**Throttle cable for a motocross motorcycle**

**Who needs it**
- Riders and workshops replacing a worn cable between the twist grip and a 38 mm slide carburettor.
- It only pulls. The carburettor's spring closes the throttle.
- 20,000 a year, at no more than €5 each, made and packed.

**What it must fit**
- Route: about 1,255 mm from carburettor cap to grip housing, with 270° of bends, including a 90° turn at the cap. The tank is 38 mm above the cap's face.
- Cap: a through hole 6.1 mm in diameter and 10 mm long. Its clip holds a round shoulder 8 mm across and 2 mm thick.
- Slide: a slotted pocket, 3.2 mm in diameter and depth, 65 mm below the cap's face when shut. Lift is 38 mm.
- Housing: an M10 × 1 through hole, in line with the pull, in a D-shaped nose. The nose is 23 × 16.5 mm at its end and widens 3° a side.
- Grip drum: a cross pocket 6.3 mm in diameter and 6.8 mm wide, 55 mm of travel path inside the housing's face.
- The frame's guides are open on one side and take 8.5 mm.

**Targets**
- 2 to 3 mm of play, set at the grip with spanners; at least 8 mm of adjustment, with 4 mm of thread still engaged.
- No more than 60 N at the grip to lift the slide against 30 N.
- Survives a 300 N pull end to end, and a 150 N hand pull on its outside.
- Protected from rubbing between 650 and 1,150 mm from the cap.
- Mud kept off the first 50 mm outside the housing, and out of the carburettor end.
- −20 to +80 °C, sun, petrol splashes.
- Mass up to 160 g.

**Who makes it**
- We are a control-cable firm with machining, forming, moulding, casting, joining and plating in house or nearby, and the usual stockists of wire, tube, bar, plastics and fasteners.

---

**What the route and the rider ask**

The cable has to move the slide 38 mm, turn through 270° and still feel light. Friction in a bent cable grows with the total angle: output is input × exp(−μ × angle), and 270° is 4.71 rad. Steel wire on bare steel, at a friction coefficient of about 0.2, passes on 39%, so a 30 N slide needs 77 N at the grip. That misses the 60 N limit. Greased wire in nylon, at about 0.1, passes on 62% and needs 48 N. The conduit is therefore lined, and so is every bend in the fittings.

The other cases are a 300 N yank on the wire and a 150 N hand pull on the conduit. The wire's pull returns as compression through the conduit, so each joint in that path gets a shoulder. Crimps only keep the pieces together.

**Wire and conduit**

The wire is 1.2 mm galvanised 7 × 7 rope, which breaks at about 1 kN, over three times the yank. A stiffer 1 × 19 strand has 0.24 mm wires. Round a 16 mm radius they would see 200,000 × 0.24 / 32 = 1,500 MPa, against about 830 MPa for the 0.13 mm wires of 7 × 7. The finer rope wins because the turn at the cap is tight.

The conduit is bought on reels: a nylon liner of 1.9 mm bore, a close-wound flat-wire coil 4 mm outside and a 5 mm PVC jacket. About 1,197 mm is needed, weighing some 82 g. A 6 mm conduit of the same proportions weighs 1.44 times as much and takes the cable from about 147 to about 183 g, over the limit.

**Turning 90° under the tank**

Conduit bent to a 50 mm radius, already tight for a wound coil, stands more than 50 mm above the cap, and there are only 38 mm. A steel elbow does it in 33 mm, measured over the boot on it.

The elbow could be a bent tube with a turned collar and a conduit socket brazed on. At €5 for the whole cable, one piece of stock 6 × 1.5 mm S355 tube is better. It is bent to a 16 mm centreline radius and drilled at one end for the conduit. At the other end a punch opens the bore from 3 to 3.6 mm in a closed die. The 36 mm³ that this moves fills the 8 × 2 mm bead that the cap's clip needs.

A 150 N pull along the conduit acts 27.5 mm from the bead's shoulder. That is 4,125 N·mm on a section modulus of 18.5 mm³, or 223 MPa against a yield of 355 MPa. Pulled square to its long leg, away from the cap, it sees 150 × 50.5 / 18.5 = 409 MPa, which misses. The pull's plain tension adds 8 MPa, so the long leg must be 8 mm shorter, or the steel stronger.

A separate nylon liner of 2.1 mm bore runs to the face of the nose. It is wider than the conduit's liner, so wire threaded from the grip end meets no ledge. The nose is closed in on it, which leaves 1.8 mm for the 1.2 mm wire.

**Setting the play at the grip**

The housing's M10 × 1 hole takes a hollow adjuster. Its 18 mm of thread is 3 mm for a stock thin locknut, 10 mm of adjustment and 5 mm left in the housing. A crimped ferrule on the conduit turns freely in a pocket in the adjuster, so setting the play does not twist the conduit. Butting the ferrule against the adjuster's end instead would make the fitting about 15 mm longer.

In a plain pocket, only the wire's pull would keep the ferrule in the adjuster: a tug on the conduit could draw it out, which takes up the play and then lifts the slide unasked. The adjuster therefore has a thin rim behind its hexagon, and the rim's last 0.6 mm is closed in to a 5.5 mm bore behind the 6.5 mm ferrule. End play of 0.2 mm leaves the ferrule free to turn. This lip leans in at 45°, so a 150 N pull also spreads it. The hoop tension is 150 / 2π = 24 N on 0.6 × 0.65 = 0.39 mm², or 61 MPa against a yield of 235 MPa.

The adjuster is mild steel, turned from hexagon bar; free-cutting steel would turn faster, but can split when the lip is closed. The ferrule is mild steel too, drilled and parted from round bar. Both are zinc plated.

**Two wire ends, made differently**

The wire can be threaded with only one end finished. The grip end goes first: its strands are upset into a cage and a 6 × 6.5 mm zinc barrel is die cast round them. The barrel measures 8.3 mm across its corners, so it passes the 8.9 mm core of the housing's thread. It cannot pass the adjuster's 4 mm bore.

The carburettor end is finished on the threaded cable. A 3 × 3 mm brass nipple is soldered over spread strands, which needs no casting die at the end of a long assembly.

With the adjuster in mid-travel, its end is 10 mm inside the housing and the elbow's nose 9.5 mm inside the cap. The motorcycle then uses 45 + 55.5 = 100.5 mm of free wire. The cable has 103.5 mm to the barrel's axis, so 3 mm of play remains, and half a turn of the adjuster makes it 2.5 mm.

**Rubbing, mud and petrol**

A soft PVC sleeve, extruded and cut to length, covers about 554 mm of the jacket. Its 4.8 mm bore grips the 5 mm jacket, and its 7.5 mm outside passes the guides. Covering the whole conduit would add about 20 g where nothing rubs.

The carburettor boot is chloroprene, which stands petrol and oil splashes. The grip boot is EPDM, which stands sun and ozone but swells if petrol stays on it. Both are compression moulded, with simple tools that suit 20,000 a year. Their bores are 0.5 mm smaller than what they grip.

**Order of assembly**

1. Cut the conduit, grind its ends square and strip 8 mm of jacket from each.
2. Slide on the large boot, then crimp on the ferrule.
3. Run the locknut on the adjuster, put both over the ferrule and close the adjuster's lip behind it. This comes before the sleeve, which would keep the large boot from being drawn clear of the lip.
4. From the other end, float the sleeve on with compressed air and add the small boot.
5. Push the short liner into the elbow, close the nose on it, and crimp the elbow to the conduit.
6. Cast the barrel on the wire, grease the wire and thread it from the grip end.
7. Set the free length, cut the wire and solder the slide nipple.
8. Proof-load, push the boots home and coil the cable for its bag.

**Check against the brief**

- Route and interfaces: met. The path is about 1,259 mm for 1,255, with the adjuster in mid-travel. The nose is 6 mm in 6.1, the slide nipple 3 in 3.2 and the barrel 6 × 6.5 in 6.3 × 6.8.
- Height above the cap: met, 33 mm of 38.
- Guides: met, about 7.6 mm of 8.5 with the sleeve stretched on the jacket.
- Play and adjustment: met, 2.5 mm of play and 10 mm of adjustment for 8, with 5 mm of thread in the housing, 4.3 mm of it clear of the end chamfer, for 4. Spanner room stays open.
- Grip force: 48 N by the sum above, to be tested.
- 300 N on the wire: to be tested at both nipples and where the bead bears on the cap.
- 150 N on the conduit: at the grip, the adjuster's lip holds the ferrule by the sum above, at 61 MPa of 235. At the other end, the elbow holds a pull along it by its own sum. A pull square to its long leg misses, at 409 MPa of 355, until the elbow changes. The lip, the crimps, and the way coil, liner and jacket share the pull, are to be tested.
- Rubbing: met, covered from about 625 to 1,180 mm, for 650 to 1,150.
- Mud: the first 57 mm outside the housing is covered, so the 50 mm is met. Sealing at both ends is to be tested.
- Temperature, sun and petrol: to be tested. If the grip boot swells loose, it must be chloroprene too.
- Mass: met, about 147 g of 160, wire included.
- Cost: not costed; the €5 needs quotes before release. The one-piece elbow, reel conduit, stock nut and simple boot moulds serve it.

Some weak spots stay open:
- The large boot holds on the housing by stretch alone, without a catch. If the mud test loosens it, it needs a band.
- Pulled back to the sleeve, the large boot bares only about 4 mm of the adjuster's hexagon for a spanner. The sleeve must end 6 mm sooner, which still covers the rubbing.
- The locknut, run right off its thread, can pass over the barrel and be lost. The fitting leaflet must warn of it.
- The elbow's wall is only 0.4 mm round the jacket, because the cap's hole fixes the tube at 6 mm. If crimping splits it, the mouth must be expanded.
- The bead is well rounded, so it bears on a narrow ring at the edge of the cap's hole. Its 0.9 mm edge radius must shrink if the cap is marked.
- The free wire suits this carburettor's depth. A much shallower one would leave more slack than the adjuster can take up.

design.py (build123d, millimetres) builds the pieces and their assembly, and ends with product, the parts list, where each made piece names the folder of its shop programs. Its other words: bodies: what moves as one, the first standing still; joins: how the copies of a body hold; joints: a tree, each at 0 in the pose drawn; holds_by: the pair that keeps a setting, or hand, or load; flexible: thin and springy; stops: copies that meet at the end of a range; couples: gears, screws, belts and cables; cables: drawn only; order: each copy with the way it comes from, and how far; show: about six seconds of the product at work; stands: false if it is held, hung or bolted down; mounted: what a wall, door or bench holds; set: formed after fitting; comes_out: pulls right out; slack: loose by nature, but captive; part_of: the larger machine; in_place: wound, tied or threaded where it sits; yearly: how many are made in a year; spec: the ratings, loads, sizes and flows of such a product; aside: pushed off its place meanwhile.

FILE: design.py
from math import radians, sqrt, tan

from build123d import *


# Section of the cable
WIRE_D, JACKET_D, SLEEVE_D = 1.2, 5, 7.5
LINER_BORE, LINER_D, COIL_D = 1.9, 2.6, 4  # the coil is wound tight on the liner
SLEEVE_BORE = 4.8  # the soft sleeve grips the jacket

# Lie of the conduit: tangent arcs from the small boot's tail to the large boot's
LIE = [(-122, -134.5, 5.5), (-93, -129.5, 7), (40, -102, 7.5), (106, -52, 8.5), (100, 75, 8),
       (45, 110, 3.5), (-46, 89.5, 4), (-93, 36.5, 4.5), (-102, -58, 4), (-38, -116.5, 4),
       (16, -115.5, 9.5), (75, -80, 10), (128, -13, 4), (173, 57.5, 6), (197, 100, 8.5)]
HEADING = 10
SLEEVED = slice(6, 13)  # the arcs that the sleeve covers

# Both ends of the conduit: it is stripped to the coil, which bears on the floor of a stepped seat
SEAT_DEPTH, STRIPPED, SEAT_PLAY, POINT_ANGLE = 15, 8, 0.2, 118
SKIRT_BORE, SKIRT_L, SEAT_BORE = JACKET_D + SEAT_PLAY, SEAT_DEPTH - STRIPPED, COIL_D + SEAT_PLAY
CRIMP_W, CRIMP_LAND = 5.5, 4  # one ring is crimped into the jacket, and one into the turns of the bare coil
JACKET_CRIMP, COIL_CRIMP = 4.7, 3.9  # the bores that they close to

# Elbow: one tube; its nose pushes into the carburettor cap as far as the collar, a bead formed in the tube
TUBE_D, BEND_R, BEND_ANGLE, LONG_LEG, SHORT_LEG = 6, 16, 90, 34.5, 21
COLLAR_D, COLLAR_L, COLLAR_R, NOSE_L = 8, 2, 0.9, 9.5
NOSE_R = 1  # closing the nose rounds its edge
ELBOW_AT, TUBE_BORE = 6, 3  # stock 6 x 1.5 tube
PUNCH_D = 3.6  # in a closed die, a punch opens the nose's bore, and that metal fills the bead
ELBOW_LINER_D, ELBOW_LINER_BORE, LINER_PLAY = 2.8, 2.1, 0.3  # with end play for the warm nylon
NOSE_BORE, NOSE_LAND = 2.5, 0.5  # the nose is closed in on the very end of that liner, and stops the nipple

# Ferrule, adjuster and locknut; the liner runs to the ferrule's floor and keeps the wire off both bores
FERRULE_AT, FERRULE_D, FERRULE_FLOOR, FERRULE_HOLE, FERRULE_EDGE = 10, 6.5, 1.5, 2.5, 0.3
FERRULE_L = SEAT_DEPTH + FERRULE_FLOOR
THREAD_D, PITCH, THREAD_L = 10, 1, 20  # M10 x 1 of the twist-grip housing, whose 8.9 core lets the barrel through
RELIEF_D, RELIEF_L, HEX_AF, HEX_L, HEX_CHAMFER = 8.6, 2, 11, 10, 30
ADJUSTER_BORE, POCKET_D, POCKET_DEPTH = 4, 6.7, 16
RIM_D, RIM_L, LIP_L, LIP_BORE = 8, 1.2, 0.6, 5.5  # the rim behind the hexagon ends in a lip, closed in at 45 degrees
FERRULE_PLAY = RIM_L - LIP_L + (POCKET_D - FERRULE_D) / 2 - (FERRULE_L - POCKET_DEPTH)  # until the ferrule's edge meets the lip
LEAD_IN = 0.4  # at the mouths of adjuster and boots
ADJUSTER_L = HEX_L + THREAD_L
NUT_AF, NUT_H, ADJUSTMENT = 12, 3, 10  # the stock thin M10 x 1 panel nut, in the middle of its travel
NUT_AT = HEX_L + RELIEF_L + ADJUSTMENT / 2

# Boots
SMALL_D, SMALL_L, SMALL_TAIL_D, SMALL_TAPER, SMALL_BLEND, BEAD_D, BEAD_L = 9.5, 24, 6, 7, 8, 11, 2
TAIL_D, CONE_D, CONE_L, RUBBER_EDGE = 15, 19, 55, 0.6
HEAD_W, HEAD_H, HEAD_L, HEAD_OFFSET = 26.5, 20, 10, 1
HEAD_ROUND, HEAD_CORNER, HEAD_EDGE, HEAD_FLARE, HEAD_ROLL = 9, 2, 1.5, 3, 4
TAIL_WALL, CONE_WALL, BOOT_WALL = 3, 1.2, 2
STRETCH = 0.5  # rubber bores are so much smaller than what they grip

# Nipples and bare wire
BARREL_D, BARREL_L, BARREL_EDGE = 6, 6.5, 0.5
BARREL_DRAFT, CAGE_D = 1.5, 3
NIPPLE_D, NIPPLE_L = 3, 3
NIPPLE_BORE, CUP_D, CUP_DEPTH = 1.4, 2.2, 1.7  # the upset strands, filled with solder, bear on the cup's floor
BARE_WIRE, WIRE_DROOP, WIRE_LEAN = 103.5, 10, 1.5


def lay_arcs():
    arcs, heading = [], Vector(1, 0).rotate(Axis.Z, HEADING)
    for ends in zip(LIE, LIE[1:]):
        arcs.append(TangentArc(*ends, tangent=heading).edge())
        heading = arcs[-1] % 1
    return arcs


# Places of the fittings; the z of each points along the wire, away from the conduit
ARCS = lay_arcs()
CARB = Plane(LIE[0], (ARCS[0] % 0).cross(Axis.Z.direction), -(ARCS[0] % 0)).location
ELBOW = CARB * Pos(Z=ELBOW_AT)
TIP = Pos(BEND_R, 0, LONG_LEG) * Rot(Y=BEND_ANGLE) * Pos(-BEND_R, 0, SHORT_LEG)  # on the elbow
NIPPLE = ELBOW * TIP
GRIP = Plane(LIE[-1], (ARCS[-1] % 1).cross(Axis.Z.direction), ARCS[-1] % 1).location
FERRULE = GRIP * Pos(Z=FERRULE_AT)
ADJUSTER = FERRULE * Pos(Z=FERRULE_L - POCKET_DEPTH)
PULL = ADJUSTER * Pos(Z=ADJUSTER_L) * Rot(-WIRE_DROOP, WIRE_LEAN)
BARREL = PULL * Pos(Z=BARE_WIRE) * Rot(-WIRE_DROOP, WIRE_LEAN)


def at(place, z=0):
    return (place * Pos(Z=z)).position


def way(place):
    return place.z_axis.direction


def conduit_line(short=0):
    """Centre line of the conduit, stopping so far short of the floor of each fitting."""
    return Wire([Edge.make_line(at(ELBOW, SEAT_DEPTH - short), LIE[0]), *ARCS,
                 Edge.make_line(LIE[-1], at(FERRULE, SEAT_DEPTH - short))])


def elbow_line(start=0):
    """Centre line of the elbow, from so far inside its mouth."""
    with BuildLine(Plane.XZ) as line:
        Line((0, start), (0, LONG_LEG))
        bend = CenterArc((BEND_R, LONG_LEG), BEND_R, 180, -BEND_ANGLE)
        PolarLine(bend @ 1, SHORT_LEG, 90 - BEND_ANGLE)
    return line.wire()


def tube(line, d, bore):
    with BuildPart() as piece:
        with BuildSketch(Plane(line @ 0, z_dir=line % 0)):
            Circle(d / 2)
            Circle(bore / 2, mode=Mode.SUBTRACT)
        sweep(path=line)
    return piece.part


def turned(*profile):
    with BuildPart() as body:
        with BuildSketch(Plane.XZ):
            Polygon(*profile, align=None)
        revolve()
    return body.part


def seat():
    """The room for the conduit's end, from a fitting's mouth inward; its cones lead the coil in and centre it."""
    skirt, bore, slope = SKIRT_BORE / 2, SEAT_BORE / 2, tan(radians(POINT_ANGLE / 2))
    return turned((0, 0), (skirt, 0), (skirt, SKIRT_L), (bore, SKIRT_L + (skirt - bore) / slope),
                  (bore, SEAT_DEPTH), (0, SEAT_DEPTH + bore / slope))


def crimps(outside=None):
    """The two rings of metal that a crimp pushes into a seat, or the grooves that they leave in the fitting's outside."""
    rings = []
    for z, bore, closed in (SKIRT_L / 2, SKIRT_BORE, JACKET_CRIMP), (SKIRT_L + STRIPPED / 2, SEAT_BORE, COIL_CRIMP):
        r = (outside or bore) / 2
        root = sqrt(r**2 - (bore**2 - closed**2) / 4)
        rings.append(turned((r, z - CRIMP_W / 2), (r, z + CRIMP_W / 2), (root, z + CRIMP_LAND / 2), (root, z - CRIMP_LAND / 2)))
    return rings


def nose_lip(bore=PUNCH_D, closed=NOSE_BORE):
    """The lip that closing the elbow's nose leaves in a bore."""
    return TIP * turned((bore / 2, 0), (closed / 2, 0), (closed / 2, -NOSE_LAND), (bore / 2, -2 * NOSE_LAND))


def hexagon(af, height):
    """A hexagon with its corners chamfered at both ends."""
    r, rise = af / 2, tan(radians(HEX_CHAMFER))
    with BuildPart() as prism:
        with BuildSketch():
            RegularPolygon(r, 6, major_radius=False)
        extrude(amount=height)
        with BuildSketch(Plane.XZ):
            Polygon((0, 0), (r, 0), (r + 1, rise), (r + 1, height - rise), (r, height), (0, height), align=None)
        revolve(mode=Mode.INTERSECT)
    return prism.part


def head_outline(inset):
    """The D-shaped head of the large boot, so much inside its outer face."""
    with BuildSketch() as outline:
        with Locations((-HEAD_OFFSET, 0)):
            Rectangle(HEAD_W - 2 * inset, HEAD_H - 2 * inset)
        fillet(outline.vertices().group_by(Axis.X)[-1], HEAD_ROUND - inset)
        fillet(outline.vertices().group_by(Axis.X)[0], HEAD_CORNER - inset / 2)
    return outline.sketch


def wire_end(length):
    """The end of the wire that the barrel is cast round."""
    with BuildPart() as end:
        with BuildSketch():
            Circle(WIRE_D / 2)
        extrude(amount=-length)
        Sphere(CAGE_D / 2)
    return end.part


def make_jacket():
    with BuildPart() as jacket:
        add(tube(conduit_line(STRIPPED), JACKET_D, COIL_D))
        add([mouth * crimps()[0] for mouth in (ELBOW, FERRULE)], mode=Mode.SUBTRACT)
    return jacket.part


def make_coil():
    with BuildPart() as coil:
        add(tube(conduit_line(), COIL_D, LINER_D))
        add([mouth * crimps()[1] for mouth in (ELBOW, FERRULE)], mode=Mode.SUBTRACT)
    return coil.part


def make_liner():
    return tube(conduit_line(), LINER_D, LINER_BORE)


def make_sleeve():
    return tube(Wire(ARCS[SLEEVED]), SLEEVE_D, SLEEVE_BORE)


def make_elbow(formed=True):
    with BuildPart() as elbow:
        add(tube(elbow_line(), TUBE_D, TUBE_BORE))
        add(seat(), mode=Mode.SUBTRACT)
        if formed:
            with BuildSketch(Plane(TIP).offset(-NOSE_L)):
                Circle(COLLAR_D / 2)
            extrude(amount=-COLLAR_L)
            fillet(elbow.edges(Select.LAST).filter_by(GeomType.CIRCLE).group_by(SortBy.RADIUS)[-1], COLLAR_R)
            with Locations(TIP):
                Hole(PUNCH_D / 2, NOSE_L + COLLAR_L)
            fillet(elbow.faces().sort_by(TIP.z_axis)[-1].outer_wire().edges(), NOSE_R)
            add(crimps(TUBE_D), mode=Mode.SUBTRACT)
            add([*crimps(), nose_lip()])
    return elbow.part


def make_elbow_liner():
    with BuildPart() as liner:
        add(tube(elbow_line(SEAT_DEPTH + LINER_PLAY), ELBOW_LINER_D, ELBOW_LINER_BORE))
        add(nose_lip(), mode=Mode.SUBTRACT)
        add(nose_lip(ELBOW_LINER_BORE, ELBOW_LINER_BORE - ELBOW_LINER_D + NOSE_BORE))
    return liner.part


def make_ferrule(crimped=True):
    with BuildPart() as ferrule:
        with BuildSketch():
            Circle(FERRULE_D / 2)
        extrude(amount=FERRULE_L)
        chamfer(ferrule.edges().sort_by(Axis.Z)[-1], FERRULE_EDGE)
        add(seat(), mode=Mode.SUBTRACT)
        Hole(FERRULE_HOLE / 2)
        if crimped:
            add(crimps(FERRULE_D), mode=Mode.SUBTRACT)
            add(crimps())
    return ferrule.part


def make_adjuster(closed=True):
    pocket, wall, straight = POCKET_D / 2, (RIM_D - POCKET_D) / 2, RIM_L - LIP_L
    lip = LIP_BORE / 2 if closed else pocket
    with BuildPart() as adjuster:
        add(hexagon(HEX_AF, HEX_L))
        with BuildSketch(Plane.XY.offset(HEX_L)):
            Circle(RELIEF_D / 2)
        extrude(amount=RELIEF_L)
        with BuildSketch(Plane.XY.offset(HEX_L + RELIEF_L)):
            Circle(THREAD_D / 2)
        extrude(amount=THREAD_L - RELIEF_L)
        chamfer(adjuster.edges().group_by(Axis.Z)[-1], (THREAD_D - RELIEF_D) / 2)
        with Locations(Plane.YX):
            Hole(pocket, POCKET_DEPTH)
        with Locations((0, 0, ADJUSTER_L)):
            CounterSinkHole(ADJUSTER_BORE / 2, ADJUSTER_BORE / 2 + LEAD_IN, counter_sink_angle=90)
        # The rim that keeps the ferrule in its pocket
        add(turned((pocket + wall, 0), (pocket, 0), (pocket, -straight),
                   (lip, -RIM_L), (lip + wall, -RIM_L), (pocket + wall, -straight)))
    return adjuster.part


def make_locknut():
    with BuildPart() as nut:
        add(hexagon(NUT_AF, NUT_H))
        Hole(THREAD_D / 2)
    return nut.part


def make_small_boot():
    tail, body = ((d - STRETCH) / 2 for d in (JACKET_D, TUBE_D))
    bead = SMALL_L - BEAD_L
    with BuildPart() as boot:
        with BuildSketch(Plane.XZ) as outside:
            Polygon((0, 0), (SMALL_TAIL_D / 2, 0), (SMALL_D / 2, SMALL_TAPER), (SMALL_D / 2, bead),
                    (BEAD_D / 2, bead), (BEAD_D / 2, SMALL_L), (0, SMALL_L), align=None)
            fillet(outside.vertices().group_by(Axis.X)[-1], RUBBER_EDGE)
            fillet(outside.vertices().group_by(Axis.Y)[1], SMALL_BLEND)
        revolve()
        with BuildSketch(Plane.XZ):  # it hugs jacket and elbow
            Polygon((0, 0), (tail, 0), (tail, ELBOW_AT - (body - tail)), (body, ELBOW_AT), (body, bead),
                    (body + LEAD_IN, SMALL_L), (0, SMALL_L), align=None)
        revolve(mode=Mode.SUBTRACT)
    return boot.part


def make_large_boot():
    floor, tail = CONE_L + BOOT_WALL, (JACKET_D - STRETCH) / 2
    with BuildPart() as boot:
        extrude(Pos(Z=CONE_L) * head_outline(0), HEAD_L, taper=-HEAD_FLARE)
        fillet(boot.edges().group_by(Axis.Z)[0], HEAD_EDGE)
        with BuildSketch(Plane.XZ) as cone:
            Polygon((0, 0), (TAIL_D / 2, 0), (CONE_D / 2, floor), (0, floor), align=None)
            fillet(cone.vertices().group_by(Axis.X)[1], RUBBER_EDGE)
        revolve()
        # Pocket for the nose of the twist-grip housing, and room for adjuster and locknut
        extrude(Pos(Z=floor) * head_outline(BOOT_WALL), HEAD_L, taper=-HEAD_FLARE, mode=Mode.SUBTRACT)
        with BuildSketch(Plane.XZ) as room:
            Polygon((0, TAIL_WALL), (TAIL_D / 2 - CONE_WALL, TAIL_WALL), (CONE_D / 2 - CONE_WALL, floor), (0, floor), align=None)
            fillet(room.vertices().group_by(Axis.X)[1], RUBBER_EDGE)
        revolve(mode=Mode.SUBTRACT)
        with Locations(Plane.YX):
            CounterSinkHole(tail, tail + LEAD_IN, counter_sink_angle=90)
    return boot.part


def make_slide_nipple():
    with BuildPart() as nipple:
        with BuildSketch():
            Circle(NIPPLE_D / 2)
        extrude(amount=NIPPLE_L)
        with Locations((0, 0, NIPPLE_L)):
            CounterBoreHole(NIPPLE_BORE / 2, CUP_D / 2, CUP_DEPTH)
    return nipple.part


def make_barrel_nipple():
    with BuildPart() as barrel:
        with BuildSketch(Plane.YZ):
            Circle(BARREL_D / 2)
        extrude(amount=BARREL_L / 2, both=True, taper=BARREL_DRAFT)
        fillet(barrel.faces().filter_by(Plane.YZ).edges(), BARREL_EDGE)
        add(wire_end(BARREL_D), mode=Mode.SUBTRACT)
    return barrel.part


if __name__ == "__main__":
    assembly = Compound(children=[
        Location() * make_jacket(),  # Jacket-1
        Location() * make_coil(),  # Coil-1
        Location() * make_liner(),  # Liner-1
        Location() * make_sleeve(),  # Sleeve-1
        CARB * make_small_boot(),  # Small boot-1
        ELBOW * make_elbow(),  # Elbow-1
        ELBOW * make_elbow_liner(),  # Elbow liner-1
        NIPPLE * make_slide_nipple(),  # Slide nipple-1
        GRIP * Rot(Z=HEAD_ROLL) * make_large_boot(),  # Large boot-1
        FERRULE * make_ferrule(),  # Ferrule-1
        ADJUSTER * make_adjuster(),  # Adjuster-1
        ADJUSTER * Pos(Z=NUT_AT) * make_locknut(),  # Locknut-1
        BARREL * make_barrel_nipple(),  # Barrel nipple-1
    ])

FREE_LENGTH = BARE_WIRE - BARREL_D / 2 - BARREL_L / 2 * tan(radians(2 * WIRE_LEAN))
NUT_HOME, NUT_OFF = ((z - NUT_AT) / PITCH * 360 for z in (HEX_L, ADJUSTER_L))
SMALL_BACK, LARGE_BACK = Vector(LIE[1]) - LIE[0], Vector(LIE[-2]) - LIE[-1]  # the boots pull back along the jacket
LARGE_ON = TAIL_WALL + RIM_L - (FERRULE_AT + FERRULE_L - POCKET_DEPTH)  # pushed on until its tail meets the adjuster's rim
RUN, STATIONS = Wire([*(ELBOW * elbow_line(SEAT_DEPTH)).edges(), *conduit_line().edges()]), 100
CONDUIT = f"lined Bowden conduit {JACKET_D} x {LINER_BORE}: nylon liner, flat-wire coil and PVC jacket, cut from the reel"

product = {
    "name": "Throttle cable",
    "yearly": 20000,
    "part_of": "motocross motorcycle",
    "stands": False,
    "mounted": ["Elbow-1"],  # in the carburettor cap; the twist-grip housing holds the adjuster too
    "pieces": {
        "Jacket": {"bought": CONDUIT, "material": "PVC", "finish": "black plastic", "flexible": True},
        "Coil": {"bought": CONDUIT, "material": "spring steel", "finish": "steel", "flexible": True},
        "Liner": {"bought": CONDUIT, "material": "PA12", "finish": "white plastic", "flexible": True},
        "Sleeve": {"folder": "sleeve", "material": "PVC", "finish": "black plastic", "flexible": True},  # plasticised PVC
        "Small boot": {"folder": "small_boot", "material": "rubber CR", "finish": "black rubber"},
        "Elbow": {"folder": "elbow", "material": "structural steel S355", "finish": "zinc steel", "set": True},
        "Elbow liner": {"bought": f"nylon cable liner {ELBOW_LINER_D} x {ELBOW_LINER_BORE}, cut from the reel",
                        "material": "PA12", "finish": "white plastic", "flexible": True},
        "Slide nipple": {"folder": "slide_nipple", "material": "brass C360", "finish": "brass"},
        "Large boot": {"folder": "large_boot", "material": "rubber EPDM", "finish": "black rubber"},
        "Ferrule": {"folder": "ferrule", "material": "mild steel S235", "finish": "zinc steel", "set": True},
        "Adjuster": {"folder": "adjuster", "material": "mild steel S235", "finish": "zinc steel", "set": True,
                     "threads": [{"male": True, "d": THREAD_D, "pitch": PITCH,
                                  "from": [0, 0, ADJUSTER_L], "to": [0, 0, HEX_L + RELIEF_L]}]},
        "Locknut": {"bought": f"thin panel nut M{THREAD_D}x{PITCH}, {NUT_AF} AF, {NUT_H} high", "material": "steel", "finish": "zinc steel",
                    "threads": [{"male": False, "d": THREAD_D, "pitch": PITCH, "from": [0, 0, 0], "to": [0, 0, NUT_H]}]},
        "Barrel nipple": {"folder": "barrel_nipple", "material": "zinc", "finish": "zinc"},
    },
    "bodies": {"conduit": ["Jacket-1"], "barrel": ["Barrel nipple-1"], "nipple": ["Slide nipple-1"],
               "adjuster": ["Adjuster-1"], "locknut": ["Locknut-1"], "boot": ["Large boot-1"]},
    "joins": [
        *[[fitting, layer, "crimp"] for fitting in ("Elbow-1", "Ferrule-1") for layer in ("Coil-1", "Jacket-1")],
        ["Elbow-1", "Elbow liner-1", "crimp"],
        ["Small boot-1", "Elbow-1", "press"], ["Sleeve-1", "Jacket-1", "press"],  # stretch fits
    ],
    "joints": [
        # Both nipples hang on the flexible wire and can swing; their paths are straight
        {"name": "pull", "type": "slide", "on": "conduit", "moves": "barrel", "at": at(BARREL), "axis": way(PULL),
         "range": [-FREE_LENGTH, 0], "slack": True},
        {"name": "lift", "type": "slide", "on": "conduit", "moves": "nipple", "at": at(NIPPLE), "axis": -way(NIPPLE),
         "range": [-FREE_LENGTH, 0], "slack": True},
        # The large boot follows the curve of the jacket; its path is the chord
        {"name": "uncover", "type": "slide", "on": "conduit", "moves": "boot", "at": at(GRIP), "axis": LARGE_BACK.normalized(),
         "range": [LARGE_ON, LARGE_BACK.length], "holds_by": ["Large boot-1", "Jacket-1"]},
        # The adjuster screws into the twist-grip housing and swivels on the ferrule, where the wire's pull seats it;
        # its lip keeps it there, with a little end play
        {"name": "adjust", "type": "turn-slide", "on": "conduit", "moves": "adjuster", "at": at(ADJUSTER), "axis": way(GRIP),
         "range": [0, FERRULE_PLAY]},
        {"name": "lock", "type": "screw", "on": "adjuster", "moves": "locknut", "at": at(ADJUSTER), "axis": way(GRIP),
         "pitch": PITCH, "range": [NUT_HOME, NUT_OFF], "comes_out": True},
    ],
    "stops": [{"joint": "pull", "at": -FREE_LENGTH, "between": ["Barrel nipple-1", "Adjuster-1"]},
              {"joint": "pull", "at": 0, "between": ["Slide nipple-1", "Elbow-1"]},
              {"joint": "uncover", "at": LARGE_ON, "between": ["Large boot-1", "Adjuster-1"]},
              {"joint": "uncover", "at": LARGE_BACK.length, "between": ["Large boot-1", "Sleeve-1"]},
              {"joint": "lock", "at": NUT_HOME, "between": ["Locknut-1", "Adjuster-1"]}],
    # The wire only pulls: the grip draws it one way and the carburettor's spring the other
    "couples": [{"follows": "lift", "drive": "pull", "ratio": 1, "cable": True}],
    # The inner wire is galvanised 7 x 7 rope, with the barrel cast on one upset end and the slide nipple soldered on the other
    "cables": [{"d": WIRE_D, "finish": "zinc steel", "lubricant": "silicone grease", "through": [
        ["barrel", at(BARREL), -way(BARREL)],
        ["conduit", at(PULL), -way(GRIP)],
        *[["conduit", RUN @ (i / STATIONS), RUN % (i / STATIONS)] for i in range(STATIONS + 1)],
        ["nipple", at(NIPPLE, NIPPLE_L), way(NIPPLE)]]}],
    "order": [  # the cable is put together straight, and coiled last
        {"put": ["Jacket-1", "Coil-1", "Liner-1"]},
        {"put": ["Large boot-1"], "from": way(GRIP), "travel": 30},
        {"put": ["Ferrule-1"], "from": way(GRIP), "travel": 60, "aside": {"Large boot-1": LARGE_BACK}},
        {"group": "adjuster", "steps": [
            {"put": ["Adjuster-1"]},
            {"put": ["Locknut-1"], "from": way(GRIP), "travel": 25}]},
        # The lip is closed in behind the ferrule while no sleeve yet stops the large boot
        {"put": ["@adjuster"], "from": way(GRIP), "travel": 60, "aside": {"Large boot-1": LARGE_BACK}},
        {"put": ["Sleeve-1"], "in_place": "threaded"},  # floated on with compressed air from the conduit's bare end
        {"put": ["Small boot-1"], "from": way(CARB), "travel": 25},
        {"group": "elbow", "steps": [
            {"put": ["Elbow-1"]},
            {"put": ["Elbow liner-1"], "in_place": "threaded"}]},  # pushed in flush with the nose, which is then closed in
        {"put": ["@elbow"], "from": way(CARB), "travel": 25, "aside": {"Small boot-1": SMALL_BACK}},
        {"put": ["Barrel nipple-1"], "from": way(PULL), "travel": 20},  # with its wire, which is greased and threaded right through
        {"put": ["Slide nipple-1"], "from": way(NIPPLE), "travel": 10},  # soldered with the free length drawn out of the elbow
    ],
    "show": [
        {"move": {"pull": -FREE_LENGTH}, "seconds": 1},
        {"move": {"pull": 0}, "seconds": 1},
        {"move": {"uncover": LARGE_BACK.length}, "seconds": 0.8},
        {"move": {"lock": -1440, "adjust.turn": 360}, "seconds": 1},
        {"move": {"pull": -FREE_LENGTH, "lock": 0}, "seconds": 0.8},
        {"move": {"pull": 0}, "seconds": 0.8},
        {"move": {"uncover": 0}, "seconds": 0.8},
    ],

    "spec": {"grams": 140, "mates": [["Adjuster-1", f"M{THREAD_D}x{PITCH}"]],
             "work": [{"drive": "pull", "by": "hand", "out": "lift", "travel": FREE_LENGTH, "newtons": 60}],
             "loads": [{"joint": "pull", "newtons": 300},  # proof load of the wire
                       {"on": "Elbow-1", "newtons": 150, "way": -way(CARB), "at": at(ELBOW)}]},  # a hand's pull on the conduit
}
